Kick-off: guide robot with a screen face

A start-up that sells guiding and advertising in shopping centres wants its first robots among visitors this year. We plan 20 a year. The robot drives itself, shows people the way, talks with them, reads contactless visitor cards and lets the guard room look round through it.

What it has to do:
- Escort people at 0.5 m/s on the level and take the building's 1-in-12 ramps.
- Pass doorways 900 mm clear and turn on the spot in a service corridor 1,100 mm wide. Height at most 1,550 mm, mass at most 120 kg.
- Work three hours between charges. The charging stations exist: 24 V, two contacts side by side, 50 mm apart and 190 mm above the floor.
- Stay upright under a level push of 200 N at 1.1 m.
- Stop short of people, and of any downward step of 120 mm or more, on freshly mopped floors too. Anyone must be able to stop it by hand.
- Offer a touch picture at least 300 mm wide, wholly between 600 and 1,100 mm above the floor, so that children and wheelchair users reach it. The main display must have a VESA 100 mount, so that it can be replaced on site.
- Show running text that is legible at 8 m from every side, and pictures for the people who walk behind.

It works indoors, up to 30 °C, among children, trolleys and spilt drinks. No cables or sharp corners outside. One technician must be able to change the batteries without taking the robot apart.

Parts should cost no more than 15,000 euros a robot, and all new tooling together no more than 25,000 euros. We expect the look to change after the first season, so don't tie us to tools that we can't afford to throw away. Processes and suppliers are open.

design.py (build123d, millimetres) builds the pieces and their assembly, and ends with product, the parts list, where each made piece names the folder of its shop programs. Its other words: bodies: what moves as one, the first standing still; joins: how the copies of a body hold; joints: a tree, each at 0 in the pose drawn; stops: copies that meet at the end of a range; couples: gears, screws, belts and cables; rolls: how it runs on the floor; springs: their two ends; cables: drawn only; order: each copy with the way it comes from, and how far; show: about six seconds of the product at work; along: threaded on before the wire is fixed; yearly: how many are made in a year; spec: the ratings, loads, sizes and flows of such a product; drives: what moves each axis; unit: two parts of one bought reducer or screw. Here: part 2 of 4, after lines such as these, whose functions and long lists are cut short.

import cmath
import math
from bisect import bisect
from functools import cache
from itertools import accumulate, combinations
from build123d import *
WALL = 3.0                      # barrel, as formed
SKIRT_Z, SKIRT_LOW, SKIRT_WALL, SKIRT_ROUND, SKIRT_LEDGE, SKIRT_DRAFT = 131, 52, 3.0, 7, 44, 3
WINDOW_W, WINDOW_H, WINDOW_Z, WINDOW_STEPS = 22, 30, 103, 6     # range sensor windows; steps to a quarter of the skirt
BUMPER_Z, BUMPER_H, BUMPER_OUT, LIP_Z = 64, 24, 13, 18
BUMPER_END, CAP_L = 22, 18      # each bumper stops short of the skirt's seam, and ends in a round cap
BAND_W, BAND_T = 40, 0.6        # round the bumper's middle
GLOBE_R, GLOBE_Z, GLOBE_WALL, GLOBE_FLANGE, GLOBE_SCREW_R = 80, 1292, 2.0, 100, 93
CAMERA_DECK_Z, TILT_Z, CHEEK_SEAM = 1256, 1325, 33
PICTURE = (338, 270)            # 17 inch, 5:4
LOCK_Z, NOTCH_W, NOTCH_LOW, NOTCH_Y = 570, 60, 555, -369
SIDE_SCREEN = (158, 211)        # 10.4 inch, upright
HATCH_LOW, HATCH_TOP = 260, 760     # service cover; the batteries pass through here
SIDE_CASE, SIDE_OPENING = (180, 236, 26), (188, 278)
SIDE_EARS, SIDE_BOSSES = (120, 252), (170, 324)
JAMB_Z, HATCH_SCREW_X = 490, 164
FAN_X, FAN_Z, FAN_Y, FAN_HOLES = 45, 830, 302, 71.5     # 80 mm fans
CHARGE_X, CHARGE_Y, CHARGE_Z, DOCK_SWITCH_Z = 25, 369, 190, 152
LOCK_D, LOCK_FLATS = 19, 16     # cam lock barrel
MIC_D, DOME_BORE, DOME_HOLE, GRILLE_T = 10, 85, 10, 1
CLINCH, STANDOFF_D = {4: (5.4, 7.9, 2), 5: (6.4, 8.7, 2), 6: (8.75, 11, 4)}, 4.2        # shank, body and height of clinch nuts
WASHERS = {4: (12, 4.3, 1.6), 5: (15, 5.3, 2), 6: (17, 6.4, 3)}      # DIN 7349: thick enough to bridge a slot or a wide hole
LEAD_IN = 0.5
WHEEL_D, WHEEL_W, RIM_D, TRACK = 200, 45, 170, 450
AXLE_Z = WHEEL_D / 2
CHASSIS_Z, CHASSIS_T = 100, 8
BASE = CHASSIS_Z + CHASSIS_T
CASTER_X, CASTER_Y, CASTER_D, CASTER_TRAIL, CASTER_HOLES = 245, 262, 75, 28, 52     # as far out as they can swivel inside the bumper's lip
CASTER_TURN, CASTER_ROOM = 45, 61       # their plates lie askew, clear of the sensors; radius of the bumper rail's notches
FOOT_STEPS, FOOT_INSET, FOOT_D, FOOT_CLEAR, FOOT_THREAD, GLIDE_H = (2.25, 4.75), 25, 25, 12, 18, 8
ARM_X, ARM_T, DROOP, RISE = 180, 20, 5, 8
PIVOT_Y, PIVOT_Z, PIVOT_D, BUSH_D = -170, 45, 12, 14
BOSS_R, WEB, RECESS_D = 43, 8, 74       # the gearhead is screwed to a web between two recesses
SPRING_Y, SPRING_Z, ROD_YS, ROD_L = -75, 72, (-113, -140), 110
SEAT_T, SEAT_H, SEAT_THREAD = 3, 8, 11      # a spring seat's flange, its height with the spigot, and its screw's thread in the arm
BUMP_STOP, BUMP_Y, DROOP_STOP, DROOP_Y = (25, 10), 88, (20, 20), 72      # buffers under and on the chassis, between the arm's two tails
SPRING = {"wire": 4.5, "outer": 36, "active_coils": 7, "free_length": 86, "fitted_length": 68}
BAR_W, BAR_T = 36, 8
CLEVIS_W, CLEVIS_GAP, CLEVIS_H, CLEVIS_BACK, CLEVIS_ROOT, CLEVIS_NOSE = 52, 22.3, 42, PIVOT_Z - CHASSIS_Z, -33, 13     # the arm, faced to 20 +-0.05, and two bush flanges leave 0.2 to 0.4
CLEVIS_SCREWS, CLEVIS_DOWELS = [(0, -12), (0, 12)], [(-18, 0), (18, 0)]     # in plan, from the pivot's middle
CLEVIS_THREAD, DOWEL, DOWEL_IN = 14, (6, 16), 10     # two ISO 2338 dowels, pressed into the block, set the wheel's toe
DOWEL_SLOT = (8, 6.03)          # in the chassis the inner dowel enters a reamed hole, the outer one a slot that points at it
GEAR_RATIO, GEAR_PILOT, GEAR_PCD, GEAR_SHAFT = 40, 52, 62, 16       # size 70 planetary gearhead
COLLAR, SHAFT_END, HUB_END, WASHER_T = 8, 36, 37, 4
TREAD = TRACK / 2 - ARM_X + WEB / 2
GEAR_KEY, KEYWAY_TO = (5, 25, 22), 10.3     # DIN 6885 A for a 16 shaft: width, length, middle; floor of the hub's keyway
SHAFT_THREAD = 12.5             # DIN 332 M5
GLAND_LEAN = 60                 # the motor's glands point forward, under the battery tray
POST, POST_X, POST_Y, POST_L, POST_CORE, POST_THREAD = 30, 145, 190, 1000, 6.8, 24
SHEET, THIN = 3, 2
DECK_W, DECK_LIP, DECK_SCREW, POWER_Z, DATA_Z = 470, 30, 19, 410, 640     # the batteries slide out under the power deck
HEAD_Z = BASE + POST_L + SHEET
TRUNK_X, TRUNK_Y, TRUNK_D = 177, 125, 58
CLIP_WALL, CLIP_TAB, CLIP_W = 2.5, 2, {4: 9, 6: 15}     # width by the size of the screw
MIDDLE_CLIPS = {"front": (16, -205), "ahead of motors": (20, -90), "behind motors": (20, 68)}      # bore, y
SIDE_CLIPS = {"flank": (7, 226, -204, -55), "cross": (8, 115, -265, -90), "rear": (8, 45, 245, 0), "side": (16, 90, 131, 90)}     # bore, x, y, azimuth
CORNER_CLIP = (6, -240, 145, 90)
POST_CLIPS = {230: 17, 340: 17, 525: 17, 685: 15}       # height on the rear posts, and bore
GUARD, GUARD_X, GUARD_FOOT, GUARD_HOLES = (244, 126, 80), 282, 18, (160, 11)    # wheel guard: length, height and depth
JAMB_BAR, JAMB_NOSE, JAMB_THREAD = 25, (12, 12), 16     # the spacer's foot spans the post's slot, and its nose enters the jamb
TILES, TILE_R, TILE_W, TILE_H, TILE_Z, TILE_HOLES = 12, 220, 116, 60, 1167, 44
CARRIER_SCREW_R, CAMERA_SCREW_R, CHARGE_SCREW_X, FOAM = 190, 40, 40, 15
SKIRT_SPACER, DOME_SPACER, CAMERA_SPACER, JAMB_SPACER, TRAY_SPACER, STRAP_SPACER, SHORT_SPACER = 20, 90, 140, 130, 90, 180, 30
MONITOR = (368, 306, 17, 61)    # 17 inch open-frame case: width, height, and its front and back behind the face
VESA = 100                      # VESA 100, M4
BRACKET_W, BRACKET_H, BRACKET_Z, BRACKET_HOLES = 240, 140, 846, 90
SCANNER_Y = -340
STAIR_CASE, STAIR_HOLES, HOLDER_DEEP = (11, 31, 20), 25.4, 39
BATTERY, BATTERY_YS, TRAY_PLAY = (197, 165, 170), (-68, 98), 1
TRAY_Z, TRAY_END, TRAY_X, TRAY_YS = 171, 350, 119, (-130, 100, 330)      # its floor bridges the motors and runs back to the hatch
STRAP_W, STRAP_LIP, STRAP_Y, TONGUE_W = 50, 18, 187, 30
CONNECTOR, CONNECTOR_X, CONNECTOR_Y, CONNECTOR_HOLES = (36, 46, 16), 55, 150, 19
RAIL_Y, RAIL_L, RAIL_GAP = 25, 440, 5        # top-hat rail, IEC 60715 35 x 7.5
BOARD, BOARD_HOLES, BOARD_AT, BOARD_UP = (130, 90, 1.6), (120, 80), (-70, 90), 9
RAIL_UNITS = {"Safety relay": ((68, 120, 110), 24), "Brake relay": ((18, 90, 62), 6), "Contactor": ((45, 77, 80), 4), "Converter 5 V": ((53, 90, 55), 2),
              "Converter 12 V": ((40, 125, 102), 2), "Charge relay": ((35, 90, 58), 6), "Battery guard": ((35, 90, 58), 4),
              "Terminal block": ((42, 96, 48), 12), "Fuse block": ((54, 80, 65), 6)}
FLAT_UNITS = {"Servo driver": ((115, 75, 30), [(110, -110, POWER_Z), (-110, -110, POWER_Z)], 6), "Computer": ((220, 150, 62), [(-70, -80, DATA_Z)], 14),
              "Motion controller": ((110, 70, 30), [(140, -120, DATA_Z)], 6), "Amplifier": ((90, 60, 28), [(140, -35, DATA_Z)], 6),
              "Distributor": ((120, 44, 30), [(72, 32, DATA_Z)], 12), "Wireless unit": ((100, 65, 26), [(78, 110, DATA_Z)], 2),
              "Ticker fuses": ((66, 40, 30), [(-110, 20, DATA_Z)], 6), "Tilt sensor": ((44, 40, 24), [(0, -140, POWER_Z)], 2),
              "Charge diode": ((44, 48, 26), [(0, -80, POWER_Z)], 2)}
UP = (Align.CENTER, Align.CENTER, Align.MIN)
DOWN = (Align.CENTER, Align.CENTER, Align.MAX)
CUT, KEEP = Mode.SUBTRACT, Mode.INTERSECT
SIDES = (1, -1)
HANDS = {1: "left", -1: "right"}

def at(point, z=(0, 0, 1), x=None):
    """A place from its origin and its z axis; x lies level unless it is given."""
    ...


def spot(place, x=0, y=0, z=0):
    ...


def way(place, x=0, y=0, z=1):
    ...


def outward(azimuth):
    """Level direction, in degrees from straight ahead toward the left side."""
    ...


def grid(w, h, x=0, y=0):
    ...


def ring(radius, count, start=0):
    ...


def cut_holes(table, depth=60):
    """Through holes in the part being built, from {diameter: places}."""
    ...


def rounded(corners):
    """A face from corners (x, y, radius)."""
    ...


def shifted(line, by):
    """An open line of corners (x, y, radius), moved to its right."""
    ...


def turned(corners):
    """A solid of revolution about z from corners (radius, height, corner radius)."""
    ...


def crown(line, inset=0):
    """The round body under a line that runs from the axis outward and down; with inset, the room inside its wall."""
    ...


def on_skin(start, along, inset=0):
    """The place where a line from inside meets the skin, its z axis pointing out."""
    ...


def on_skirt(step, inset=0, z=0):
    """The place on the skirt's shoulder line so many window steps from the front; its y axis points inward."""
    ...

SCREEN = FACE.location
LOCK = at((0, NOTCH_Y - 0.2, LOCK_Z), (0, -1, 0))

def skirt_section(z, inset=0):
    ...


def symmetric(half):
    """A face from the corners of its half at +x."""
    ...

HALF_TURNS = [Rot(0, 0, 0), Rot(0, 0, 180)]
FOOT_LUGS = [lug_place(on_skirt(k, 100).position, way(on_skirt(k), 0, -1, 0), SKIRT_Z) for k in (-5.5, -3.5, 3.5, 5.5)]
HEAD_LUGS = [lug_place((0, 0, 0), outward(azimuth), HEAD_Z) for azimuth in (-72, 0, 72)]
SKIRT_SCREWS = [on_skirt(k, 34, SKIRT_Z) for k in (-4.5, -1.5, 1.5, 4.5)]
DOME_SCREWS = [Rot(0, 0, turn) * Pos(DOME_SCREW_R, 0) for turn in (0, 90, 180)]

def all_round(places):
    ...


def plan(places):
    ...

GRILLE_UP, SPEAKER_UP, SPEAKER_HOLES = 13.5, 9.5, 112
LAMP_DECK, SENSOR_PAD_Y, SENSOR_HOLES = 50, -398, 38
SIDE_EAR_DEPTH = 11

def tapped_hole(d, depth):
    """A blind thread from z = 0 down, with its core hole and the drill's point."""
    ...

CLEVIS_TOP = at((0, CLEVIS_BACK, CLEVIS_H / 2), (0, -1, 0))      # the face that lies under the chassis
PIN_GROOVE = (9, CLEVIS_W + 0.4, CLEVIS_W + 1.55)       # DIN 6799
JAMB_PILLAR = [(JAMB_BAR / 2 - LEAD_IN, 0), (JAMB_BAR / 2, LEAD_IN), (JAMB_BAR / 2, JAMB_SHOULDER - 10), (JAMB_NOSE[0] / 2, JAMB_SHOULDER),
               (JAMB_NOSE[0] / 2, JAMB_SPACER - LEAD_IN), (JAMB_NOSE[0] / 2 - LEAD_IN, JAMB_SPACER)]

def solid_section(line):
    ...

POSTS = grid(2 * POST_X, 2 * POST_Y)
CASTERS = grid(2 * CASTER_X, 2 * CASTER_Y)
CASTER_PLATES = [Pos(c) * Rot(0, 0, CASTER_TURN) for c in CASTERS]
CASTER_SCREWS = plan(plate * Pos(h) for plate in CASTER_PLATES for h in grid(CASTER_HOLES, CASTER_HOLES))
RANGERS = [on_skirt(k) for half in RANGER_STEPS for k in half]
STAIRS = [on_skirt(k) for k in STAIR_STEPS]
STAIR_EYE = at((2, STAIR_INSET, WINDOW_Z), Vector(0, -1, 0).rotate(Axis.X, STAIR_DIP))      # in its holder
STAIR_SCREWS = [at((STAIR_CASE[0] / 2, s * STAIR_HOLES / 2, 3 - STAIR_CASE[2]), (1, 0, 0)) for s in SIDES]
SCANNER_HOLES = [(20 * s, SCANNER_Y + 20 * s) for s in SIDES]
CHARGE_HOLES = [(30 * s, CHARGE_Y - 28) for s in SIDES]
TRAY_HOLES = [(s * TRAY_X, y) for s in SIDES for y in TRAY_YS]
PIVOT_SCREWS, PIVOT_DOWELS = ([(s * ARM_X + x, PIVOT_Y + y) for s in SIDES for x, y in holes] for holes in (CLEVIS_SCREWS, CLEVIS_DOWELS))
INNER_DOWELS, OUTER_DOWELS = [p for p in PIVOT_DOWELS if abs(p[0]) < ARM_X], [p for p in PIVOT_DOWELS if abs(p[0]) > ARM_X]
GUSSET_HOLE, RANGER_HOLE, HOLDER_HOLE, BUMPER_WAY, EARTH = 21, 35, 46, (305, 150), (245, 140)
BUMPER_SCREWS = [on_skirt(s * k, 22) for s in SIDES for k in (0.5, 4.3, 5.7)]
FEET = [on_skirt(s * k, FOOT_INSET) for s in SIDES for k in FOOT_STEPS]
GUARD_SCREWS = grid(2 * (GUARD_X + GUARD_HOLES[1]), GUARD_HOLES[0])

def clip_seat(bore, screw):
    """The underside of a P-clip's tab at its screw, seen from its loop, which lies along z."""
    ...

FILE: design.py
def chassis_clip(bore, x, y, azimuth):
    return bore, 4, at((x, y, BASE + bore / 2 + CLIP_WALL), outward(azimuth))


def post_clip(bore, s, z):
    reach, down, _ = clip_seat(bore, 6).position
    return bore, 6, at((s * (POST_X + reach), POST_Y - POST / 2 - WASHERS[6][2] - SHORT_SPACER + down, z), (0, 0, s), (-s, 0, 0))


# Bore, screw and place of each clip
CLIPS = {**{name: chassis_clip(bore, 0, y, 0) for name, (bore, y) in MIDDLE_CLIPS.items()}, "corner": chassis_clip(*CORNER_CLIP),
         **{f"{HANDS[s]} {name}": chassis_clip(bore, s * x, y, s * azimuth) for s in SIDES for name, (bore, x, y, azimuth) in SIDE_CLIPS.items()},
         **{f"{HANDS[s]} {z}": post_clip(bore, s, z) for s in SIDES for z, bore in POST_CLIPS.items()}}
CLIP_SCREWS = plan(place * clip_seat(bore, screw) for bore, screw, place in CLIPS.values() if screw == 4)
SENSOR_SCREWS = plan(p * Pos(0, RANGER_HOLE) for p in RANGERS) + plan(p * Pos(0, HOLDER_HOLE) for p in STAIRS)
CHASSIS_HOLES = {
    3.4: SCANNER_HOLES,
    4: SENSOR_SCREWS + CLIP_SCREWS + GUARD_SCREWS,
    5: plan(all_round(SKIRT_SCREWS + FOOT_LUGS)),
    6: [*CASTER_SCREWS, *TRAY_HOLES, *CHARGE_HOLES, EARTH, *plan(all_round(BUMPER_SCREWS)),
        *grid(2 * POST_X, 2 * (POST_Y + GUSSET_HOLE) + POST), *((s * ARM_X, y) for s in SIDES for y in (DROOP_Y, BUMP_Y))],
    8: [(s * ARM_X, y) for s in SIDES for y in ROD_YS],
    9: POSTS + PIVOT_SCREWS + plan(all_round(FEET)),
    16: grid(2 * BUMPER_WAY[0], 2 * BUMPER_WAY[1])}


def make_chassis_plate():
    wheel_in, wheel_out = (TRACK - WHEEL_W) / 2 - 5, (TRACK + WHEEL_W) / 2 + 32     # room to draw a wheel off its shaft
    well = [(22, 58, 8), (22, -64, 8), (ARM_X - 24, -64, 8), (ARM_X - 24, -101, 12), (wheel_in, -101, 4), (wheel_in, -116, 8),
            (wheel_out, -116, 8), (wheel_out, 112, 8), (wheel_in, 112, 8), (wheel_in, 58, 4)]
    with BuildPart() as plate:
        with BuildSketch():
            with BuildLine():
                for k in range(4 * WINDOW_STEPS):
                    ThreePointArc(*(on_skirt(k + j / 2, 13).position for j in range(3)))
            make_face()
            for places, deep in ((RANGERS, 25), (STAIRS, HOLDER_DEEP + 0.2)):     # a notch locates each sensor
                with Locations(*places):
                    Rectangle(24.6, 2 * deep, mode=CUT)
            add([rounded([(s * x, y, r) for x, y, r in well]) for s in SIDES], mode=CUT)
            with Locations(*OUTER_DOWELS):
                SlotOverall(*DOWEL_SLOT, mode=CUT)
        extrude(amount=CHASSIS_T)
        cut_holes(CHASSIS_HOLES)
        cut_holes({DOWEL[0]: INNER_DOWELS})
    return plate.part


def make_stair_holder():
    """It sits in a notch of the chassis; its sloping ledge aims the sensor."""
    w, h, d = STAIR_CASE
    with BuildPart() as holder:
        with BuildSketch(Plane.YZ):
            add(rounded([(4, WINDOW_Z - 19), (HOLDER_DEEP, WINDOW_Z - 19), (HOLDER_DEEP, BASE), (HOLDER_HOLE + 6, BASE), (HOLDER_HOLE + 6, BASE + 4),
                         (34, BASE + 4), (27, WINDOW_Z + 23), (4, WINDOW_Z + 23, 4)]))
        extrude(amount=12, both=True)
        with Locations(STAIR_EYE * Pos(-w / 2, -h / 2, -d - 0.3), STAIR_EYE * Pos(-w / 2, 0, -d - 10)):     # the sensor's seat, and room for its lead
            Box(30, 50, 50, align=Align.MIN, mode=CUT)
        cut_holes({2.3: [STAIR_EYE * p for p in STAIR_SCREWS], 4.5: [(0, HOLDER_HOLE, BASE)]})
    return holder.part


def make_bumper_rail():
    """Hung under the chassis, 1 mm behind the skirt: it takes a knock on the bumper, and ties the anti-tip feet together."""
    steps = [(WINDOW_STEPS - 0.05) * k / 24 for k in range(-24, 25)]
    with BuildPart() as rail:
        with BuildSketch():
            with BuildLine():
                outer, inner = ([on_skirt(k, inset).position for k in steps] for inset in (0.8, 31))
                for line in (outer, inner):
                    for k in range(0, len(steps) - 2, 2):
                        ThreePointArc(*line[k:k + 3])
                for end in (0, -1):
                    Line(outer[end], inner[end])
            make_face()
            with Locations(*FEET):
                Circle(FOOT_D / 2 + 1.5)
            with Locations(*CASTERS):
                Circle(CASTER_ROOM, mode=CUT)
        extrude(amount=CHASSIS_T, dir=(0, 0, 1))
        cut_holes({7: plan(BUMPER_SCREWS), 9: plan(FEET)})
    return rail.part


def make_wheel_guard():
    """A hood over the tyre, open toward the swing arm; it comes off before the wheel does."""
    length, height, depth = GUARD
    x, corner = length / 2, 2 * THIN + 1
    with BuildPart() as guard:
        with BuildSketch(Plane.YZ):
            add(folded([(height, depth), (height, 0), (THIN, 0), (THIN, -GUARD_FOOT)], THIN))
        extrude(amount=x - corner, both=True)
        with BuildSketch(Plane.XZ.offset(corner - height)):
            add(folded([(x, depth), (x, 0), (-x, 0), (-x, depth)], THIN))
        extrude(amount=height - 2 * corner)
        cut_holes({4.5: [at((s * GUARD_HOLES[0] / 2, 0, -GUARD_HOLES[1]), (0, 1, 0)) for s in SIDES]}, 10)
    return guard.part


def make_jamb_spacer():
    with BuildPart() as spacer:
        with BuildSketch(Plane.XZ):
            add(solid_section(JAMB_PILLAR))
        revolve(axis=Axis.Z)
        add([end * tapped_hole(6, JAMB_THREAD) for end in (Rot(180, 0, 0), Pos(0, 0, JAMB_SPACER))], mode=CUT)
    return spacer.part


def post_outline():
    """30 x 30 profile with four 8 mm T-slots."""
    half = [(4.25, 6), (8.25, 10), (8.25, 12.8), (4.1, 12.8), (4.1, 15), (14, 15)]
    side = [*half[::-1], *((-x, y) for x, y in half)]
    return [tuple(round(v, 2) for v in Vector(p).rotate(Axis.Z, turn))[:2] for turn in (0, 90, 180, 270) for p in side]


BRACKET_LEVELS = [BRACKET_Z + s * BRACKET_HOLES / 2 for s in SIDES]
POST_HOLES = [at((0, 0, z - BASE), (0, 1, 0)) for z in (POWER_Z - DECK_SCREW, JAMB_Z, DATA_Z - DECK_SCREW, *BRACKET_LEVELS)]     # they set the heights of decks, shells and monitor


def make_post():
    with BuildPart() as post:
        with BuildSketch():
            add(rounded(post_outline()))
            Circle(POST_CORE / 2, mode=CUT)
        extrude(amount=POST_L)
        cut_holes({8: [(0, 0, 0), (0, 0, POST_L)]}, 2 * POST_THREAD)
        cut_holes({6.6: POST_HOLES})
    return post.part


def folded(line, t):
    """The section of a strip bent with an inside radius of one thickness; the metal lies right of the line."""
    points = [Vector(p) for p in line]
    radii = [t if (b - a).cross(c - b).Z > 0 else 2 * t for a, b, c in zip(points, points[1:], points[2:])]
    outer = [(p.X, p.Y, r) for p, r in zip(points, [0, *radii, 0])]
    return rounded(outer + shifted(outer, t)[::-1])


def unit_holes(name, x=0, y=0):
    w, d, _ = FLAT_UNITS[name][0]
    return grid(w + 14, d - 30, x, y) if d > 100 else [(x + s * (w / 2 + 7), y) for s in SIDES]


def deck_nuts(level):
    return [h for name, (_, places, _) in FLAT_UNITS.items() for x, y, z in places if z == level for h in unit_holes(name, x, y)]


DECK_Y = POST_Y - POST / 2
TRUNKS = [(s * TRUNK_X, TRUNK_Y) for s in SIDES]
RAIL_HOLES = [(k * (RAIL_L / 2 - 10), RAIL_Y) for k in (-1, 0, 1)]
CONNECTORS = [(s * CONNECTOR_X, CONNECTOR_Y) for s in SIDES]
CONNECTOR_SCREWS = [(x + s * CONNECTOR_HOLES / 2, y - 10) for x, y in CONNECTORS for s in SIDES]


def deck(holes):
    with BuildPart() as tray:
        with BuildSketch(Plane.YZ):
            add(folded([(-DECK_Y, -DECK_LIP), (-DECK_Y, 0), (DECK_Y, 0), (DECK_Y, -DECK_LIP)], SHEET))
        extrude(amount=DECK_W / 2, both=True)
        cut_holes({TRUNK_D: TRUNKS, CLINCH[6][0]: [at((x, y, -DECK_SCREW), (0, 1, 0)) for x, y in grid(2 * POST_X, 2 * DECK_Y)], **holes}, 10)
    return tray.part


def make_power_deck():
    return deck({CLINCH[4][0]: deck_nuts(POWER_Z) + RAIL_HOLES + CONNECTOR_SCREWS})


def make_computer_deck():
    return deck({CLINCH[4][0]: deck_nuts(DATA_Z), STANDOFF_D: grid(*BOARD_HOLES, *BOARD_AT)})


def make_head_ring():
    with BuildPart() as plate:
        Cylinder(305, SHEET, align=UP)
        cut_holes({350: [(0, 0)], 9: POSTS, CLINCH[5][0]: plan(all_round(HEAD_LUGS) + DOME_SCREWS) + ring(CARRIER_SCREW_R, 4)})
    return plate.part


TILE_PLACES = [at(outward(a) * TILE_R + Vector(0, 0, TILE_Z), outward(a)) for a in range(180 // TILES, 360, 360 // TILES)]


def make_ticker_carrier():
    root, width = TILE_R - 12, 64
    with BuildPart() as finger:
        with BuildSketch(Plane.YZ):
            add(folded([(TILE_R, TILE_Z - HEAD_Z + 10), (TILE_R, 0), (root, 0)], THIN))
        extrude(amount=width / 2, both=True)
        cut_holes({3.4: [at((s * TILE_HOLES / 2, TILE_R, TILE_Z - HEAD_Z), (0, 1, 0)) for s in SIDES]}, 10)
    turns = [(k + 0.5) * 360 / TILES for k in range(TILES)]
    with BuildPart() as carrier:
        with BuildSketch():
            add(rounded([tuple(Vector(s * width / 2, root).rotate(Axis.Z, turn)) for turn in turns for s in SIDES]))
        extrude(amount=THIN)
        add([finger.part.rotate(Axis.Z, turn) for turn in turns])
        cut_holes({TRUNK_D: [(0, 0)], 70: ring(140, 6), 5.5: ring(CARRIER_SCREW_R, 4), CLINCH[5][0]: ring(GLOBE_SCREW_R, 3, 90)}, 10)
    return carrier.part


def make_camera_deck():
    with BuildPart() as plate:
        Cylinder(GLOBE_FLANGE + 3, SHEET, align=UP)
        cut_holes({24: [(0, 0)], 5.5: ring(GLOBE_SCREW_R, 3, 90), 4.5: ring(CAMERA_SCREW_R, 3, 30)})
    return plate.part


BRACKET = SCREEN * Pos(0, 0, -MONITOR[3])
BRACKET_FEET = BRACKET.inverse() * at((0, -POST_Y - POST / 2, BRACKET_Z), (0, -1, 0))


def make_monitor_bracket():
    """A hat whose crown leans with the screen, and whose feet lie on the front posts."""
    x, reach = BRACKET_W / 2, 3 * SHEET
    with BuildPart() as foot:
        with BuildSketch(Plane.XZ):
            add(folded([(POST_X + POST / 2, 0), (x - SHEET, 0), (x - SHEET, reach)], SHEET))
        extrude(amount=BRACKET_H / 2, both=True)
        cut_holes({CLINCH[6][0]: [(POST_X, z - BRACKET_Z) for z in BRACKET_LEVELS]})
    low = [spot(BRACKET_FEET, 0, s * BRACKET_H / 2, reach) for s in SIDES]
    with BuildPart() as bracket:
        with BuildSketch(Plane.YZ.offset(x - SHEET)):
            add(rounded([(-BRACKET_H / 2, -reach), (BRACKET_H / 2, -reach), *((p.Y, p.Z) for p in low)]))
        extrude(amount=SHEET)
        add(BRACKET_FEET * foot.part)
        mirror(about=Plane.YZ)
        with BuildSketch(Plane.XZ):
            add(folded([(-x, -reach), (-x, 0), (x, 0), (x, -reach)], SHEET))
        extrude(amount=BRACKET_H / 2, both=True)
        cut_holes({4.5: grid(VESA, VESA), 60: [(0, 0)]}, 10)
    return bracket.part


TRAY_FRONT = BATTERY_YS[0] - BATTERY[1] / 2 - TRAY_PLAY


def make_battery_tray():
    """A chute with a front wall: the batteries slide along it to the hatch."""
    x, edge, ledge = BATTERY[0] / 2 + TRAY_PLAY, TRAY_X + 9, BASE + TRAY_SPACER + SHEET - TRAY_Z
    with BuildPart() as tray:
        with BuildSketch(Plane.XZ.offset(-TRAY_END)):
            add(folded([(-edge, ledge), (-x, ledge), (-x, 0), (x, 0), (x, ledge), (edge, ledge)], SHEET))
        extrude(amount=TRAY_END - TRAY_FRONT - 12)
        with BuildSketch(Plane.YZ):
            add(folded([(TRAY_FRONT, STRAP_SPACER + 15), (TRAY_FRONT, 0), (0, 0)], SHEET))
        extrude(amount=75, both=True)
        with Locations((0, TRAY_FRONT, STRAP_SPACER + SHEET)):
            Box(TONGUE_W + 1, 10, SHEET + 1, align=DOWN, mode=CUT)
        cut_holes({6.6: TRAY_HOLES, CLINCH[6][0]: [(0, STRAP_Y)]}, 100)
    return tray.part


def make_battery_strap():
    """A channel over both batteries: its tongue lies in the tray's front wall, and one screw by the hatch squeezes its foam by a third."""
    x, front = STRAP_W / 2, TRAY_FRONT + 2
    with BuildPart() as strap:
        with BuildSketch(Plane.XZ.offset(-front)):
            add(folded([(x, STRAP_LIP), (x, 0), (-x, 0), (-x, STRAP_LIP)], SHEET))
        extrude(amount=front - STRAP_Y - 13)
        with BuildSketch():
            add(symmetric([(TONGUE_W / 2 - 4, front - 16), (TONGUE_W / 2, front - 8), (TONGUE_W / 2, front)]))
        extrude(amount=SHEET)
        cut_holes({6.6: [(0, STRAP_Y)]})
    return strap.part


def make_battery_pad():
    with BuildPart() as pad:
        Box(36, BATTERY[1] - 25, FOAM, align=UP)
    return pad.part


def make_charge_bracket():
    with BuildPart() as bracket:
        with BuildSketch(Plane.YZ):
            add(folded([(0, CHARGE_Z - BASE + 16), (0, 0), (-42, 0)], SHEET))
        extrude(amount=50, both=True)
        cut_holes({6.6: [(x, y - CHARGE_Y) for x, y in CHARGE_HOLES], 4.5: [at((s * CHARGE_SCREW_X, 0, CHARGE_Z - BASE), (0, 1, 0)) for s in SIDES],
                   12.5: [at((0, 0, DOCK_SWITCH_Z - BASE), (0, 1, 0))]}, 10)
    return bracket.part


def make_sensor_board():
    with BuildPart() as board:
        Box(*BOARD, align=UP)
        cut_holes({3.2: grid(*BOARD_HOLES)})
    return board.part


# ---------------------------------------------------------------- bought: drive, casters, suspension
def rod(d, low, high, mode=Mode.ADD):
    """A cylinder on the z axis of the part being built."""
    with Locations((0, 0, low)):
        Cylinder(d / 2, high - low, align=UP, mode=mode)


def block(size, middle, mode=Mode.ADD):
    with Locations(middle):
        Box(*size, mode=mode)


GEAR_BACK, MOTOR_BACK, BRAKE_BACK, ENCODER_BACK = -60, -106, -128, -144
MOTOR_LEADS = {"Motor stator": (51, -84), "Motor brake": (44, -117), "Motor encoder": (38, -136)}     # height and place of each gland
RIM_IN, RIM_OUT = TREAD - WHEEL_W / 2, TREAD + WHEEL_W / 2


def make_gearhead():
    with BuildPart() as case:
        rod(70, GEAR_BACK, 0)
        rod(GEAR_PILOT - 0.03, 0, 5)
        chamfer(case.edges().group_by(Axis.Z)[-1], LEAD_IN)
        rod(56, GEAR_BACK + 3.9, -22, CUT)
        rod(25.1, GEAR_BACK, COLLAR, CUT)
        cut_holes({5: ring(GEAR_PCD / 2, 4, 45)}, 20)
    return case.part


def make_gearhead_output():
    width, length, middle = GEAR_KEY
    with BuildPart() as shaft:
        rod(52, GEAR_BACK + 4, -22.1)
        rod(25, -23, COLLAR)
        rod(GEAR_SHAFT - 0.02, 0, SHAFT_END)
        chamfer(shaft.edges().group_by(Axis.Z)[-1], 1)
        rod(10, GEAR_BACK, GEAR_BACK + 20, CUT)
        with BuildSketch(Plane.YZ):
            with Locations((0, middle)):
                SlotOverall(length, width - 0.02, rotation=90)
        extrude(amount=GEAR_SHAFT / 2 + 2)
        rod(5, SHAFT_END - SHAFT_THREAD, SHAFT_END, CUT)
    return shaft.part


def motor_gland(name):
    """It grips the lead's sheath where it leaves the motor."""
    top, z = MOTOR_LEADS[name]
    with BuildPart() as gland:
        hexagon(13, -18, -12)
        add(turned([(0, -12), (6, -12), (6, 0, 2.5), (0, 0)]))
    return at((top, 0, z), (1, 0, 0)) * gland.part


def make_motor_stator():
    with BuildPart() as stator:
        rod(70, MOTOR_BACK, GEAR_BACK)
        chamfer(stator.edges().filter_by(GeomType.CIRCLE), 1.5)
        add(motor_gland("Motor stator"))
        rod(40, MOTOR_BACK + 6, GEAR_BACK - 6, CUT)
        rod(8.05, MOTOR_BACK, GEAR_BACK, CUT)
    return stator.part


def make_motor_rotor():
    with BuildPart() as rotor:
        rod(8, ENCODER_BACK + 4, GEAR_BACK + 19)
        rod(39, MOTOR_BACK + 6.1, GEAR_BACK - 6.1)
        rod(42, MOTOR_BACK - 5, MOTOR_BACK - 2)         # brake disc
        rod(30, ENCODER_BACK + 7, ENCODER_BACK + 8)     # code disc
    return rotor.part


def make_motor_brake():
    with BuildPart() as brake:
        rod(56, BRAKE_BACK, MOTOR_BACK)
        add(motor_gland("Motor brake"))
        rod(44, MOTOR_BACK - 5.2, MOTOR_BACK - 1.8, CUT)
        rod(10, BRAKE_BACK, MOTOR_BACK, CUT)
    return brake.part


def make_motor_encoder():
    with BuildPart() as encoder:
        rod(44, ENCODER_BACK, BRAKE_BACK)
        add(motor_gland("Motor encoder"))
        rod(34, ENCODER_BACK + 2, BRAKE_BACK, CUT)
    return encoder.part


def make_tube(outside, bore, length):
    with BuildPart() as tube:
        rod(outside, 0, length)
        rod(bore, 0, length, CUT)
    return tube.part


def make_suspension_spring():
    return make_tube(SPRING["outer"], SPRING["outer"] - 2 * SPRING["wire"], SPRING["fitted_length"])


def make_e_clip():
    with BuildPart() as clip:
        add(make_tube(18.5, PIN_GROOVE[0], 1.1))
        block((12, 7.6, 10), (6, 0, 0), CUT)
    return clip.part


def make_wheel():
    r, bore = RIM_D / 2, GEAR_SHAFT / 2
    with BuildPart() as wheel:
        add(turned([(bore, COLLAR + LEAD_IN), (bore + LEAD_IN, COLLAR), (20, COLLAR), (20, HUB_END - 6, 4), (r - 4, HUB_END - 6), (r - 4, RIM_IN), (r, RIM_IN),
                    (r, RIM_OUT), (r - 4, RIM_OUT), (r - 4, HUB_END, 4), (bore, HUB_END)]))
        Box(KEYWAY_TO, GEAR_KEY[0], 100, align=(Align.MIN, Align.CENTER, Align.MIN), mode=CUT)
        cut_holes({30: ring(52, 6, 30)}, 200)
    return wheel.part


def make_tyre():
    return turned([(RIM_D / 2, RIM_IN), (WHEEL_D / 2, RIM_IN, 6), (WHEEL_D / 2, RIM_OUT, 6), (RIM_D / 2, RIM_OUT)])


def make_pivot_bush():
    return turned([(6.01, 1), (10, 1), (10, 0), (BUSH_D / 2 + 0.02, 0), (BUSH_D / 2 + 0.02, -8.5), (BUSH_D / 2 - 0.3, -9), (6.01, -9)])


def make_buffer(d, height):
    with BuildPart() as buffer:
        rod(d, 0, height)
        rod(6, -6, 0)
    return buffer.part


def make_glide():
    return turned([(0, -10), (4, -10), (4, 0), (FOOT_D / 2, 0), (FOOT_D / 2, GLIDE_H, 3.5), (0, GLIDE_H)])


def make_caster_plate():
    with BuildPart() as plate:
        with BuildSketch(Plane.XY.offset(CHASSIS_Z)):
            RectangleRounded(68, 68, 7)
        extrude(amount=-3)
        rod(54, 90, 97)
        rod(12, 83, 90)
        rod(20, 80, 83.9)
        cut_holes({6.6: grid(CASTER_HOLES, CASTER_HOLES)}, 300)
    return plate.part


def make_caster_fork():
    with BuildPart() as fork:
        with BuildSketch(Plane.YZ):
            add(rounded([(-20, 85), (CASTER_TRAIL - 5, 26, 8), (CASTER_TRAIL + 14, 26, 8), (20, 85)]))
        extrude(amount=17.5, both=True)
        Box(29, 200, 200, mode=CUT)
        rod(56, 84, 89.9)
        rod(12.1, 80, 95, CUT)
        with Locations(at((0, CASTER_TRAIL, CASTER_D / 2), (1, 0, 0))):
            Cylinder(4, 41)
    return fork.part


def make_caster_wheel():
    half = [(4.05, 14.3), (10, 14.3), (11, 8), (26, 8), (28, 12.5), (CASTER_D / 2, 12.5, 6)]
    with BuildPart() as wheel:
        add(at((0, CASTER_TRAIL, CASTER_D / 2), (1, 0, 0)) * turned([*half, *((c[0], -c[1], *c[2:]) for c in half[::-1])]))
    return wheel.part


def make_bumper():
    """A hollow contact edge with a dust lip under it, and a band over the joint in its middle."""
    path = skirt_section(BUMPER_Z).edges().sort_by(SortBy.LENGTH)[-1]
    h, lean, low = BUMPER_H / 2, math.tan(math.radians(SKIRT_DRAFT)), LIP_Z - BUMPER_Z
    with BuildPart() as bumper:
        with BuildSketch(Plane(path @ 0, (-1, 0, 0), (0, 1, 0))):
            add(rounded([(-h * lean, h), (BUMPER_OUT, h, 10), (BUMPER_OUT, -h - 3, 10), (-2, -h - 3), (-8, low), (-11, low), (-5, -h - 0.5), (h * lean, -h - 0.5)]))
            add(rounded([(3, h - 3), (BUMPER_OUT - 2.5, h - 3, 7), (BUMPER_OUT - 2.5, -h + 1, 7), (3, -h + 1)]), mode=CUT)
        sweep(path=path, is_frenet=True)
        split(bisect_by=Plane.XZ.offset(BUMPER_END))
        with BuildSketch(Plane(path @ 0.5, (0, -1, 0), (-1, 0, 0))):
            for grow, mode in ((BAND_T, Mode.ADD), (-1, CUT)):
                add(rounded(shifted([(1.5, h, 0), (BUMPER_OUT, h, 10), (BUMPER_OUT, -h - 3, 10), (1.5, -h - 3, 0)], -grow)), mode=mode)
        extrude(amount=BAND_W / 2, both=True)
    return bumper.part


def make_bumper_cap():
    with BuildPart() as cap:
        Box(CAP_L, BUMPER_H + 4, BUMPER_OUT + 1, align=(Align.MIN, Align.CENTER, Align.MIN))
        fillet([e for e in cap.edges() if e.center().X > 1 and e.center().Z > 1], 10)
    return cap.part


# ---------------------------------------------------------------- bought: electrics
TERMINAL = (75, 55, BATTERY[2] + 6)


def make_battery():
    with BuildPart() as battery:
        Box(*BATTERY, align=UP)
        fillet(battery.edges().filter_by(Axis.Z), 6)
        fillet(battery.edges().group_by(Axis.Z)[0], 2.5)
        with Locations((0, 0, BATTERY[2] - 25)), GridLocations(BATTERY[0], 0, 2, 1):     # hand grips
            Box(24, 90, 22, mode=CUT)
        with Locations(*[(s * TERMINAL[0], *TERMINAL[1:]) for s in SIDES]):
            Cylinder(8, 8, align=DOWN)
            Cylinder(3, 11, align=DOWN, mode=CUT)
    return battery.part


def make_battery_fuse():
    with BuildPart() as fuse:
        block((18, 44, 2), (0, 13, 1))
        block((21, 21, 12), (0, 24, 8))
        with Locations((0, 24, 14)):
            Cylinder(6, 8, align=UP)
        cut_holes({6.4: [(0, 0)]})
    return fuse.part


def make_boot(grip, length, height):
    """A soft hood over a pole, open toward its lead; its sides pinch what it covers."""
    with BuildPart() as boot:
        for grow, mode in ((2, Mode.ADD), (0, CUT)):
            with BuildSketch():
                add(symmetric([(grip / 2 + grow, -10 - grow, 1 + grow), (grip / 2 + grow, length)]))
            extrude(amount=height + grow, mode=mode)
    return boot.part


def make_battery_socket():
    w, d, h = CONNECTOR
    with BuildPart() as socket:
        Box(w, d, h, align=UP)
        block((w - 5.8, 32, h - 5.8), (0, d / 2, h / 2), CUT)
        block((9, 5.4, h), (0, d / 2 - 7, h), CUT)
        cut_holes({4.5: [(s * CONNECTOR_HOLES / 2, -10) for s in SIDES]})
    return socket.part


def make_battery_plug():
    w, d, h = CONNECTOR
    with BuildPart() as plug:
        block((w, 32, h), (0, d / 2 + 16, h / 2))
        block((w - 6, 30, h - 6), (0, d / 2, h / 2))
        with BuildSketch(Plane.YZ):     # latch
            with Locations((d / 2 - 7, h - 3)):
                add(rounded([(-2.5, 0), (2.5, 0), (1.8, 0.7)]))
        extrude(amount=4, both=True)
    return plug.part


def sockets(name):
    """Mouths of a unit's keyed sockets, which stand on its top."""
    (w, d, h), *_, count = RAIL_UNITS.get(name) or FLAT_UNITS[name]
    if name in RAIL_UNITS:
        columns = [-w / 4, w / 4] if count > 10 else [0]
        return [(x, SIDES[k % 2] * (7 + 9 * (k // 2) - d / 2), h + 12) for x in columns for k in range(count // len(columns))]
    return [((k // 2 + 0.5) * w / (count // 2) - w / 2, SIDES[k % 2] * (9 - d / 2), h + 5) for k in range(count)]


def make_rail_unit(name):
    (w, d, h), count = RAIL_UNITS[name]
    with BuildPart() as unit:
        with Locations((0, 0, 4.5)):
            Box(w, d, h + 3, align=UP)
        chamfer(unit.edges().group_by(Axis.Z)[-1], 2)
        block((w, 35.1, 1.1), (0, 0, 6.95), CUT)
        block((w, 34, 3), (0, 0, 5.5), CUT)
        with Locations(*sockets(name)):
            Box((w / 2 if count > 10 else w) - 8, 7, 6, align=DOWN)
    return unit.part


def make_flat_unit(name):
    w, d, h = FLAT_UNITS[name][0]
    with BuildPart() as unit:
        Box(w, d, h, align=UP)
        fillet(unit.edges().filter_by(Axis.Z), 3)
        Box(w + 26, d - 8, 2, align=UP)
        with Locations((0, 0, h)), GridLocations(0, 8, 1, (d - 32) // 8):     # cooling ribs
            Box(w, 4, 12, mode=CUT)
        with Locations(*sockets(name)):
            Box(14, 9, 6, align=DOWN)
        cut_holes({4.5: unit_holes(name)})
        if name == "Wireless unit":
            with Locations((w / 2 - 10, d / 2 - 8, h)):
                Cone(5, 3, 60, align=UP)
    return unit.part


def make_rail():
    with BuildPart() as rail:
        with BuildSketch(Plane.YZ):
            add(symmetric([(13.5, 0), (13.5, 6.5), (17.5, 6.5), (17.5, 7.5), (12.5, 7.5), (12.5, 1)]))
        extrude(amount=RAIL_L / 2, both=True)
        cut_holes({4.5: [(x, 0) for x, _ in RAIL_HOLES]})
    return rail.part


def make_touch_monitor():
    w, h, front, back = MONITOR
    with BuildPart() as monitor:
        with BuildSketch(Plane.XY.offset(-front)):
            RectangleRounded(w, h, 6)
        extrude(amount=-16)
        with BuildSketch(Plane.XY.offset(-front - 16)):
            RectangleRounded(296, 230, 4)
        extrude(amount=front + 16 - back)
        block((*PICTURE, 6), (0, 0, -front), CUT)
        cut_holes({4: [(x, y, -back) for x, y in grid(VESA, VESA)]}, 14)
        with Locations((0, -95, -back)), GridLocations(60, 0, 2, 1):
            Box(30, 12, 10)
    return monitor.part


def make_pane(w, h):
    with BuildPart() as pane:
        Box(w, h, 3, align=DOWN)
    return pane.part


def make_rear_monitor():
    w, h, d = SIDE_CASE
    with BuildPart() as monitor:
        block(SIDE_CASE, (0, 0, -3.5 - d / 2))
        block((SIDE_EARS[0] + 16, SIDE_EARS[1] + 14, 2), (0, 0, -SIDE_EAR_DEPTH - 1))
        block((SIDE_SCREEN[0] - 4, SIDE_SCREEN[1] - 4, 6), (0, 0, -3.5), CUT)
        block((w - 40, 12, 8), (0, -40, -3.5 - d))
        cut_holes({3.2: grid(*SIDE_EARS)})
    return monitor.part


def make_led_tile():
    with BuildPart() as tile:
        Box(TILE_W, TILE_H, 11, align=UP)
        with Locations((0, 21)), GridLocations(50, 0, 2, 1):
            Box(20, 9, 8)
        with Locations((0, 0, 11)):     # eight modules of 8 x 8 dots
            Box(TILE_W, 0.6, 2, mode=CUT)
            with GridLocations(TILE_W / 4, 0, 3, 1):
                Box(0.6, TILE_H, 2, mode=CUT)
        cut_holes({3: [(s * TILE_HOLES / 2, 0) for s in SIDES]}, 14)
    return tile.part


def make_range_sensor():
    with BuildPart() as sensor:
        block((24, 20, 38), (0, 14.8, WINDOW_Z))
        block((18, 20, 4), (0, 33, BASE + 2))
        with Locations(*[at((0, 5, WINDOW_Z + 7 * s), (0, 1, 0)) for s in SIDES]):
            Cylinder(5, 2.5)
        cut_holes({4.5: [(0, RANGER_HOLE, BASE)]})
    return sensor.part


def make_stair_sensor():
    with BuildPart() as sensor:
        Box(*STAIR_CASE, align=DOWN)
        cut_holes({7: [(0, 0), (0, 9)]}, 1)
        cut_holes({3.2: STAIR_SCREWS})
    return sensor.part


def make_laser_scanner():
    with BuildPart() as scanner:
        Box(50, 50, 38, align=UP)
        fillet(scanner.edges().filter_by(Axis.Z), 4)
        add(turned([(0, 38), (22, 38), (19, 70, 3), (0, 70)]))
        cut_holes({3: [(x, y - SCANNER_Y) for x, y in SCANNER_HOLES]}, 12)
    return scanner.part

def make_camera_base():
    with BuildPart() as base:
        add(turned([(0, 0), (56, 0), (54, 27, 5), (10.05, 27), (10.05, 20), (14, 20), (14, 16), (0, 16)]))
        cut_holes({4: ring(CAMERA_SCREW_R, 3, 30)}, 16)
    return base.part


def make_camera_fork():
    up = TILT_Z - CAMERA_DECK_Z
    skin = [(0, up + 35, 0), (34, up + 35, 10), (45, up, 60), (47, 27.2, 0)]
    with BuildPart() as fork:
        add(turned([*skin, (10, 27.2), (10, 19.9), (13.5, 19.9), (13.5, 16.1), (0, 16.1)]))
        with GridLocations(2 * CHEEK_SEAM, 0, 2, 1):     # seams of the cheeks' covers
            Box(0.8, 120, 240, mode=CUT)
        add(crown(skin, 0.8))
        block((45, 120, 80), (0, 0, up + 4), CUT)
        cut_holes({10.1: [at((0, 0, up), (1, 0, 0))]}, 62)
    return fork.part


def make_camera_head():
    with BuildPart() as head:
        Cylinder(33, 44.6, rotation=(0, 90, 0))
        fillet(head.edges().filter_by(GeomType.CIRCLE), 4)
        Cylinder(5, 60, rotation=(0, 90, 0))
        with Locations(at((0, 0, 0), (0, -1, 0))):
            Cylinder(17, 37, align=UP)
        cut_holes({25: [at((0, -37, 0), (0, -1, 0))]}, 16)
    return head.part


def make_camera_lens():
    return turned([(0, 0), (12.5, 0), (12.5, 5), (8, 4), (4, 6, 8), (0, 6)])


def make_plate_sensor(d, length, nose):
    with BuildPart() as sensor:
        add(turned([(0, -14), (d / 2, -14), (d / 2, length, nose), (0, length)]))
        Box(SENSOR_HOLES + 10, 26, 2, align=DOWN)
        cut_holes({3.2: [(s * SENSOR_HOLES / 2, 0) for s in SIDES]})
    return sensor.part


def make_card_reader():
    with BuildPart() as reader:
        Box(70, 48, 9, align=DOWN)
        block((14, 8, 6), (0, -8, -10))
    return reader.part


def make_microphone():
    return turned([(0, -10), (7, -10), (7, -4), (MIC_D / 2 - 0.15, -4), (MIC_D / 2 - 0.3, 4.5, 1), (2, 4.5), (2, 2.5), (0, 2.5)])


def make_speaker():
    with BuildPart() as speaker:
        with BuildSketch():
            SlotOverall(SPEAKER_HOLES + 14, 34, rotation=90)
        extrude(amount=1)
        with BuildSketch():
            SlotOverall(96, 28, rotation=90)
        extrude(amount=-6)
        rod(22, -20, -6)
        with BuildSketch(Plane.XY.offset(1)):
            SlotOverall(90, 24, rotation=90)
        extrude(amount=-4, taper=50, mode=CUT)
        cut_holes({3.2: [(0, s * SPEAKER_HOLES / 2) for s in SIDES]})
    return speaker.part


def make_fan():
    hoops = [make_tube(d + 2, d - 2, 2) for d in (46, 62)]
    with BuildPart() as fan:
        with BuildSketch():
            RectangleRounded(80, 80, 4)
            Circle(38, mode=CUT)
            Circle(16)
        extrude(amount=25)
        with PolarLocations(27, 4, 45):
            Box(26, 4, 3, align=UP)
        with Locations((0, 0, 14)), PolarLocations(25, 7):
            Box(21, 18, 1.2, rotation=(40, 0, 0))
        with Locations((0, 0, 25)), PolarLocations(27, 4, 45):     # finger guard
            Box(26, 2, 2, align=DOWN)
        add([Pos(0, 0, 23) * hoop for hoop in hoops])
        cut_holes({4.3: grid(FAN_HOLES, FAN_HOLES)})
    return fan.part


def make_stop_button():
    return turned([(0, -42), (10, -42), (10, -14), (11, -14), (11, 0), (15, 0), (15, 9), (11, 9), (11, 16), (20, 16), (20, 28, 8), (0, 28)])


def make_key_switch():
    with BuildPart() as switch:
        add(turned([(0, -42), (10, -42), (10, -14), (11, -14), (11, 0), (15, 0), (14, 8, 2), (0, 8)]))
        block((2, 10, 12), (0, 0, 8), CUT)
    return switch.part


def make_push_button():
    return turned([(0, -42), (10, -42), (10, -14), (11, -14), (11, 0), (15, 0), (14, 10, 1), (11.5, 10), (11.5, 8), (0, 8)])


def make_charge_block():
    with BuildPart() as body:
        Box(100, 30, 32, align=UP)
        cut_holes({4: [(s * CHARGE_SCREW_X, 0) for s in SIDES], 12: [(s * CHARGE_X, 0, 32) for s in SIDES]}, 20)
        cut_holes({16: [(s * CHARGE_X, 0, 24) for s in SIDES]}, 4)
    return body.part


def make_dock_switch():
    return turned([(0, -25), (6, -25), (6, 42, 1), (0, 42)])


def make_charge_pin():
    return turned([(0, 22), (8, 22), (8, 26), (6, 26), (6, 58, 4), (0, 58)])


def make_lock_body():
    with BuildPart() as body:
        add(turned([(6.05, -16), (LOCK_D / 2, -16), (LOCK_D / 2, 0), (11.5, 0), (10.5, 3, 1), (7.5, 3), (7.5, 1), (6.05, 1)]))
        with GridLocations(LOCK_FLATS + 10, 0, 2, 1):
            Box(10, 30, 20, align=DOWN, mode=CUT)
    return body.part


def make_lock_plug():
    with BuildPart() as plug:
        add(turned([(0, -16.1), (6, -16.1), (6, 1.1), (7.3, 1.1), (7.3, 3), (0, 3)]))
        block((7, 7, 2), (0, 0, -17))
        block((1.8, 8, 16), (0, 0, 3), CUT)
        rod(4, -18, -9, CUT)
    return plug.part


def make_lock_cam():
    """Cranked forward to bear behind the shell above the door."""
    reach = 35
    tip = LOCK.position.Y - on_skin((7, 0, LOCK_Z + reach), (0, -1, 0), WALL).position.Y - 0.5
    with BuildPart() as cam:
        with BuildSketch(Plane.YZ):
            add(folded([(-8, -16.1), (16, -16.1), (16, tip), (reach, tip)], THIN))
        extrude(amount=7, both=True)
        Box(7.05, 7.05, 60, mode=CUT)
    return cam.part


# ---------------------------------------------------------------- bought: fasteners
def hexagon(across, low, high, mode=Mode.ADD):
    with BuildSketch(Plane.XY.offset(low)) as flats:
        RegularPolygon(across / 2, 6, major_radius=False)
    extrude(flats.sketch, amount=high - low, mode=mode)


def make_cap_screw(d, length):
    head, key = {3: (5.5, 2.5), 4: (7, 3), 5: (8.5, 4), 6: (10, 5), 8: (13, 6)}[d]
    with BuildPart() as screw:
        add(turned([(0, -length), (0.4 * d, -length), (d / 2, 0.1 * d - length), (d / 2, 0), (head / 2, 0), (head / 2, d), (0, d)]))
        hexagon(key, d / 2, d, CUT)
    return screw.part


def make_button_screw(d, length):
    head, key = {3: (5.7, 2), 4: (7.6, 2.5), 5: (9.5, 3), 6: (10.5, 4)}[d]
    with BuildPart() as screw:
        add(turned([(0, -length), (0.4 * d, -length), (d / 2, 0.1 * d - length), (d / 2, 0), (head / 2, 0), (head / 2, 0.12 * d), (0.42 * d, 0.55 * d), (0, 0.55 * d)]))
        hexagon(key, 0.2 * d, d, CUT)
    return screw.part


def make_tapping_screw(d, length):
    with BuildPart() as screw:
        add(turned([(0, -length), (0.1 * d, -length), (d / 2, 0.8 * d - length), (d / 2, 0), (0.94 * d, 0), (0.94 * d, 0.48 * d), (0.63 * d, 0.83 * d), (0, 0.83 * d)]))
        with Locations((0, 0, 0.83 * d)), PolarLocations(0, 2, 0, 180):
            Box(d, 0.2 * d, d, mode=CUT)
    return screw.part


def make_nut(d, across, height, collar=0):
    with BuildPart() as nut:
        hexagon(across, 0, height)
        if collar:
            rod(across - 1, height, height + collar)
        rod(d, 0, height + collar, CUT)
    return nut.part


def make_threaded_rod():
    with BuildPart() as stud:
        rod(8, -ROD_L, 0)
    return stud.part


def make_hex_spacer(d, length, stud=8):
    with BuildPart() as spacer:
        hexagon({5: 8, 6: 10}[d], 0, length)
        rod(d, -stud, 0)
        rod(d, length - 12, length, CUT)
    return spacer.part


def make_dowel():
    with BuildPart() as dowel:
        rod(DOWEL[0], 0, DOWEL[1])
        chamfer(dowel.edges().filter_by(GeomType.CIRCLE), 0.6)
    return dowel.part


def make_clinch_nut(d):
    shank, body, height = CLINCH[d]
    return turned([(d / 2, -0.9), (shank / 2, -0.9), (shank / 2, 0), (body / 2, 0), (body / 2, height), (d / 2, height)])


def make_insert():
    return turned([(2, -8), (2.5, -8), (2.5, 0), (2, 0)])


def make_slot_nut():
    with BuildPart() as nut:
        with BuildSketch(Plane.XZ):
            add(symmetric([(4.6, -8.2), (7.9, -4.9), (7.9, -2.2), (3.9, -2.2), (3.9, -0.6)]))
        extrude(amount=9, both=True)
        cut_holes({6: [(0, 0)]})
    return nut.part


def make_gusset():
    with BuildPart() as gusset:
        with BuildSketch(Plane.YZ):
            add(rounded([(0, 0), (35, 0), (35, 4), (4, 35), (0, 35)]))
        extrude(amount=14, both=True)
        block((22, 40, 40), (0, 24, 24), CUT)
        cut_holes({6.6: [Pos(0, GUSSET_HOLE), at((0, 0, GUSSET_HOLE), (0, 1, 0))]}, 10)
    return gusset.part


def make_ring_terminal():
    with BuildPart() as lug:
        rod(12, 0, 1)
        block((14, 6, 1), (10, 0, 0.5))
        with Locations((16, 0, 3)):
            Cylinder(3, 10, rotation=(0, 90, 0))
        cut_holes({6.4: [(0, 0)]})
    return lug.part


def make_clip(bore, screw):
    seat, width = clip_seat(bore, screw), CLIP_W[screw]
    reach, down, _ = seat.position
    with BuildPart() as clip:
        with BuildSketch():
            with Locations((0, down)):
                Rectangle(reach + width / 2, CLIP_TAB, align=Align.MIN)
            Circle(bore / 2 + CLIP_WALL - 0.2)
            Circle(bore / 2, mode=CUT)
        extrude(amount=width / 2, both=True)
        cut_holes({screw + 0.4: [seat]}, 10)
    return clip.part


def make_grommet(t, d=TRUNK_D):
    r = d / 2
    return turned([(r - 3, 2.5, 1), (r + 2.5, 2.5, 1), (r + 2.5, 0), (r, 0), (r, -t), (r + 1.5, -t), (r, -t - 2.5), (r - 3, -t - 2.5, 1)])


# ---------------------------------------------------------------- where each copy goes, in the order of assembly
PLACES, BODIES, JOINS, SCREWS = {}, {"frame": []}, [], {}
HERE, ABOVE, BELOW, AHEAD, BEHIND = Location(), [0, 0, 1], [0, 0, -1], [0, -1, 0], [0, 1, 0]
FLIP = Rot(180, 0, 0)


def put(name, places, way_in=None, travel=60, body="frame", join=None):
    """Copies of a piece, and the steps that bring them in (along each one's own z axis, unless a way is given)."""
    steps = {}
    for place in places if isinstance(places, list) else [places]:
        PLACES.setdefault(name, []).append(place)
        BODIES.setdefault(body, []).append(last(name))
        steps.setdefault(tuple(round(v, 5) + 0 for v in way_in or way(place)), []).append(last(name))
        if join:
            JOINS.append([last(name), *join])
    return [{"put": copies, "from": list(direction), "travel": travel} for direction, copies in steps.items()]


def last(name):
    return f"{name}-{len(PLACES[name])}"


def screws(kind, d, length, places, body="frame"):
    # Screws, studs and spacers of the frame and running gear have a nylon locking patch; drawn plain
    size = f"{d}x{length}" if kind == "Tapping" else f"M{d}x{length}"
    SCREWS[f"{kind} screw {size}"] = {"bought": {"Cap": "ISO4762", "Button": "ISO7380", "Tapping": "TAPPING"}[kind] + " " + size}
    return put(f"{kind} screw {size}", places, travel=length + 2, body=body)


def as_one(*steps):
    """The parts of one bought unit go in together."""
    return [{**steps[0][0], "put": [copy for step in steps for copy in step[0]["put"]]}]


def group(name, steps, way_in=ABOVE, travel=60, **more):
    return [{"group": name, "steps": steps}, {"put": ["@" + name], "from": list(way_in), "travel": travel, **more}]


def led(steps, *path):
    """The same steps, brought in by several moves, which are listed from the place outward."""
    return [{"put": step["put"], "path": list(path)} if "put" in step else step for step in steps]


def level(points, z, turn=HERE):
    return [Pos(x, y, z) * turn for x, y in points]


def lifted(places, z, turn=HERE):
    return [place * Pos(0, 0, z) * turn for place in places]


def from_inside(places):
    return screws("Tapping", 3.5, 13, lifted(places, -0.03, FLIP))


def on_axle(s, z=0):
    return at((s * (ARM_X - WEB / 2 + z), 0, AXLE_Z), (s, 0, 0), (0, 0, 1))


def drive_unit(s):
    arm, wheel, rotor = (f"{HANDS[s]} {part}" for part in ("arm", "wheel", "rotor"))
    out, inward, gear, motor = [s, 0, 0], [-s, 0, 0], on_axle(s), on_axle(s) * Rot(0, 0, s * GLAND_LEAN)
    steps = put("Swing arm", at((s * ARM_X, 0, AXLE_Z), (1, 0, 0)), body=arm)
    steps += put("Pivot bush", [at((s * ARM_X + j * ARM_T / 2, PIVOT_Y, PIVOT_Z), (j, 0, 0)) for j in SIDES], None, 20, arm, (last("Swing arm"), "press"))
    parts = [("Gearhead", gear, arm), ("Gearhead output", gear, wheel), ("Motor stator", motor, arm), ("Motor rotor", motor, rotor), ("Motor brake", motor, arm), ("Motor encoder", motor, arm)]
    steps += as_one(*(put(name, place, inward, 60, body) for name, place, body in parts))
    steps += screws("Cap", 5, 16, [on_axle(s, WEB) * Pos(*p) for p in ring(GEAR_PCD / 2, 4, 45)], arm)
    # The wheel is keyed to the gearhead's shaft and drawn against its collar; the gearhead's own bearings carry it
    steps += as_one(put("Wheel", gear, body=wheel), put("Tyre", gear, body=wheel))
    steps += put("Hub washer", on_axle(s, HUB_END), body=wheel) + put("Wedge lock washer", on_axle(s, HUB_END + WASHER_T), body=wheel)
    steps += screws("Cap", 5, 16, on_axle(s, HUB_END + WASHER_T + 1.8), wheel)
    top = Pos(s * ARM_X, PIVOT_Y, CHASSIS_Z)
    clevis = put("Pivot block", top * CLEVIS_TOP.inverse(), ABOVE) + put("Dowel", [top * p for p in level(CLEVIS_DOWELS, -DOWEL_IN)], travel=20, join=(last("Pivot block"), "press"))
    steps += group(f"{HANDS[s]} pivot block", clevis)
    pin = at((s * (ARM_X - CLEVIS_W / 2), PIVOT_Y, PIVOT_Z), out, BEHIND)
    steps += put("Pivot pin", pin, inward, 70) + put("E-clip", pin * Pos(0, 0, PIN_GROOVE[1] + 0.02), AHEAD, 30, join=(last("Pivot pin"), "snap"))
    steps = led(group(f"{HANDS[s]} drive", steps), [0, 0, -8], [0, -12, 0], [0, 0, -150])
    steps += screws("Cap", 8, 20, [top * p for p in level(CLEVIS_SCREWS, CHASSIS_T)])
    # The nuts on the two rods draw the bar down and set the spring's preload
    seat, rods = Pos(s * ARM_X, SPRING_Y, SPRING_Z), [(s * ARM_X, y) for y in ROD_YS]
    bar = seat * Pos(0, 0, SPRING["fitted_length"] + 2 * SEAT_T)
    steps += put("Threaded rod", level(rods, CHASSIS_Z + ROD_L)) + put("Nut", level(rods, BASE), travel=ROD_L) + put("Nut", level(rods, bar.position.Z - 6.8), travel=ROD_L)
    steps += put("Spring seat", seat, body=arm) + screws("Button", 6, 16, seat * Pos(0, 0, SEAT_H), arm) + put("Suspension spring", seat * Pos(0, 0, SEAT_T))
    upper = put("Spring bar", bar) + put("Spring seat", bar * FLIP) + screws("Button", 6, 16, bar * FLIP * Pos(0, 0, SEAT_H))
    steps += group(f"{HANDS[s]} spring bar", upper, ABOVE, ROD_L)
    return steps + put("Lock nut", level(rods, bar.position.Z + BAR_T))


def chassis():
    steps = put("Chassis plate", Pos(0, 0, CHASSIS_Z)) + put("Droop stop", level([(s * ARM_X, DROOP_Y) for s in SIDES], BASE))
    steps += put("Bump stop", level([(s * ARM_X, BUMP_Y) for s in SIDES], CHASSIS_Z, FLIP))
    for s in SIDES:
        steps += drive_unit(s)
    for k, plate in enumerate(CASTER_PLATES, 1):
        swivel = Pos(plate.position)
        steps += as_one(put("Caster plate", plate, BELOW), put("Caster fork", swivel, body=f"fork {k}"), put("Caster wheel", swivel, body=f"caster {k}"))
    # The first screw of each caster lies over its wheel: it is fed in from the side, and tightened with the fork swivelled away
    seats = level(CASTER_SCREWS, CHASSIS_Z - 3, FLIP)
    steps += screws("Button", 6, 10, [seat for k, seat in enumerate(seats) if k % 4])
    steps += led(screws("Button", 6, 10, seats[::4]), [0, 0, -12], [30, 0, 0], [0, 0, -100])
    for k, place in enumerate(STAIRS, 1):
        sensor = put("Stair holder", place) + put("Stair sensor", place * STAIR_EYE, way(place, 1, 0, 0), 20)
        steps += group(f"stair sensor {k}", sensor + screws("Tapping", 2.9, 19, [place * STAIR_EYE * p for p in STAIR_SCREWS]))
    steps += put("Laser scanner", Pos(0, SCANNER_Y, BASE)) + screws("Button", 3, 12, level(SCANNER_HOLES, CHASSIS_Z, FLIP))
    steps += put("Range sensor", RANGERS) + screws("Button", 4, 12, level(SENSOR_SCREWS, BASE + 4))
    steps += put("Skirt spacer", level(CHASSIS_HOLES[5], BASE)) + put("Chassis grommet", level(CHASSIS_HOLES[16], BASE), join=("Chassis plate-1", "snap"))
    hangers, under = lifted(all_round(BUMPER_SCREWS), CHASSIS_Z, FLIP), SHORT_SPACER + CHASSIS_T
    steps += put("Short spacer", hangers) + put("Bumper rail", lifted(HALF_TURNS, CHASSIS_Z - under), BELOW) + screws("Button", 6, 16, lifted(hangers, under))
    # One screw draws each anti-tip leg, the rail and a sleeve up against the chassis
    feet = all_round(FEET)
    for foot in feet:
        steps += put("Rail sleeve", foot * Pos(0, 0, CHASSIS_Z - SHORT_SPACER), way(foot, 0, -1, 0))
    legs = lifted(feet, FOOT_CLEAR + GLIDE_H)
    steps += put("Anti-tip leg", legs, BELOW) + screws("Cap", 8, 60, lifted(feet, BASE)) + put("Glide", lifted(legs, 0, FLIP), travel=20)
    steps += put("Wheel guard", [at((s * GUARD_X, 0, BASE), (-s, 0, 0)) for s in SIDES], ABOVE, 130) + screws("Button", 4, 8, level(GUARD_SCREWS, BASE + THIN))
    steps += [step for bore, screw, place in CLIPS.values() if screw == 4 for step in put(f"Lead clip {bore}", place, ABOVE)]
    steps += screws("Button", 4, 8, level(CLIP_SCREWS, BASE + CLIP_TAB))
    steps += put("Ring terminal", Pos(*EARTH, BASE) * HALF_TURNS[1]) + screws("Button", 6, 10, Pos(*EARTH, BASE + 1))
    contacts = put("Charge bracket", Pos(0, CHARGE_Y, BASE)) + as_one(put("Charge block", CHARGE), put("Charge pin", [CHARGE * Pos(s * CHARGE_X, 0) for s in SIDES]))
    contacts += screws("Button", 4, 12, [CHARGE * Pos(s * CHARGE_SCREW_X, 0, -SHEET) * FLIP for s in SIDES])
    switch = at((0, CHARGE_Y, DOCK_SWITCH_Z), BEHIND)
    contacts += group("dock switch", put("Dock switch", switch) + put("Switch nut", switch), BEHIND) + put("Switch nut", switch * Pos(0, 0, -SHEET) * FLIP)
    steps += group("charge contacts", contacts) + screws("Button", 6, 10, level(CHARGE_HOLES, BASE + SHEET))
    tray = put("Battery tray", Pos(0, 0, TRAY_Z)) + put("Clinch nut M6", Pos(0, STRAP_Y, TRAY_Z - SHEET) * FLIP, travel=10, join=("Battery tray-1", "press"))
    return steps + put("Tray spacer", level(TRAY_HOLES, BASE)) + group("battery tray", tray) + screws("Button", 6, 12, level(TRAY_HOLES, BASE + TRAY_SPACER + SHEET))


def batteries():
    """Each gets its fuse, leads and boots on the bench, is lifted over the hatch's sill, and slides home on the tray."""
    steps = []
    for k, y in enumerate(BATTERY_YS, 1):
        plus, minus = (Pos(0, y, TRAY_Z) * Pos(s * TERMINAL[0], *TERMINAL[1:]) for s in SIDES)
        lid = Pos(0, 0, BATTERY[2] - TERMINAL[2])
        pack = put("Battery", Pos(0, y, TRAY_Z)) + put("Battery fuse", plus) + put("Ring terminal", minus * Rot(0, 0, 90))
        pack += screws("Button", 6, 10, [plus * Pos(0, 0, 2), minus * Pos(0, 0, 1)])
        pack += put("Fuse boot", plus * lid, join=(last("Battery fuse"), "clamp")) + put("Pole boot", minus * lid, join=(last("Battery"), "clamp"))
        steps += led(group(f"battery {k}", pack), [0, TRAY_END - BATTERY[1] / 2 - y, 0], [0, 0, HATCH_LOW + 15 - TRAY_Z], [0, 300, 0])
    top = Pos(0, 0, TRAY_Z + STRAP_SPACER)
    steps += led(put("Strap spacer", Pos(0, STRAP_Y, TRAY_Z)), [0, 0, 120], [0, 300, 0])
    strap = put("Battery strap", top) + put("Battery pad", [top * Pos(0, y, -FOAM) for y in BATTERY_YS], BELOW, join=("Battery strap-1", "glue"))
    steps += led(group("battery strap", strap), [0, 16, 0], [0, 0, 6], [0, 620, 0]) + screws("Button", 6, 12, top * Pos(0, STRAP_Y, SHEET))
    return steps + [step for k, place in enumerate(PLACES["Battery socket"], 1) for step in put("Battery plug", place, BEHIND, 300, join=(f"Battery socket-{k}", "snap"))]


def post_face(x, y, z, side):
    """On a post's outer (1) or inner (-1) face."""
    s = side * math.copysign(1, y)
    return at((x, y + s * POST / 2, z), (0, s, 0))
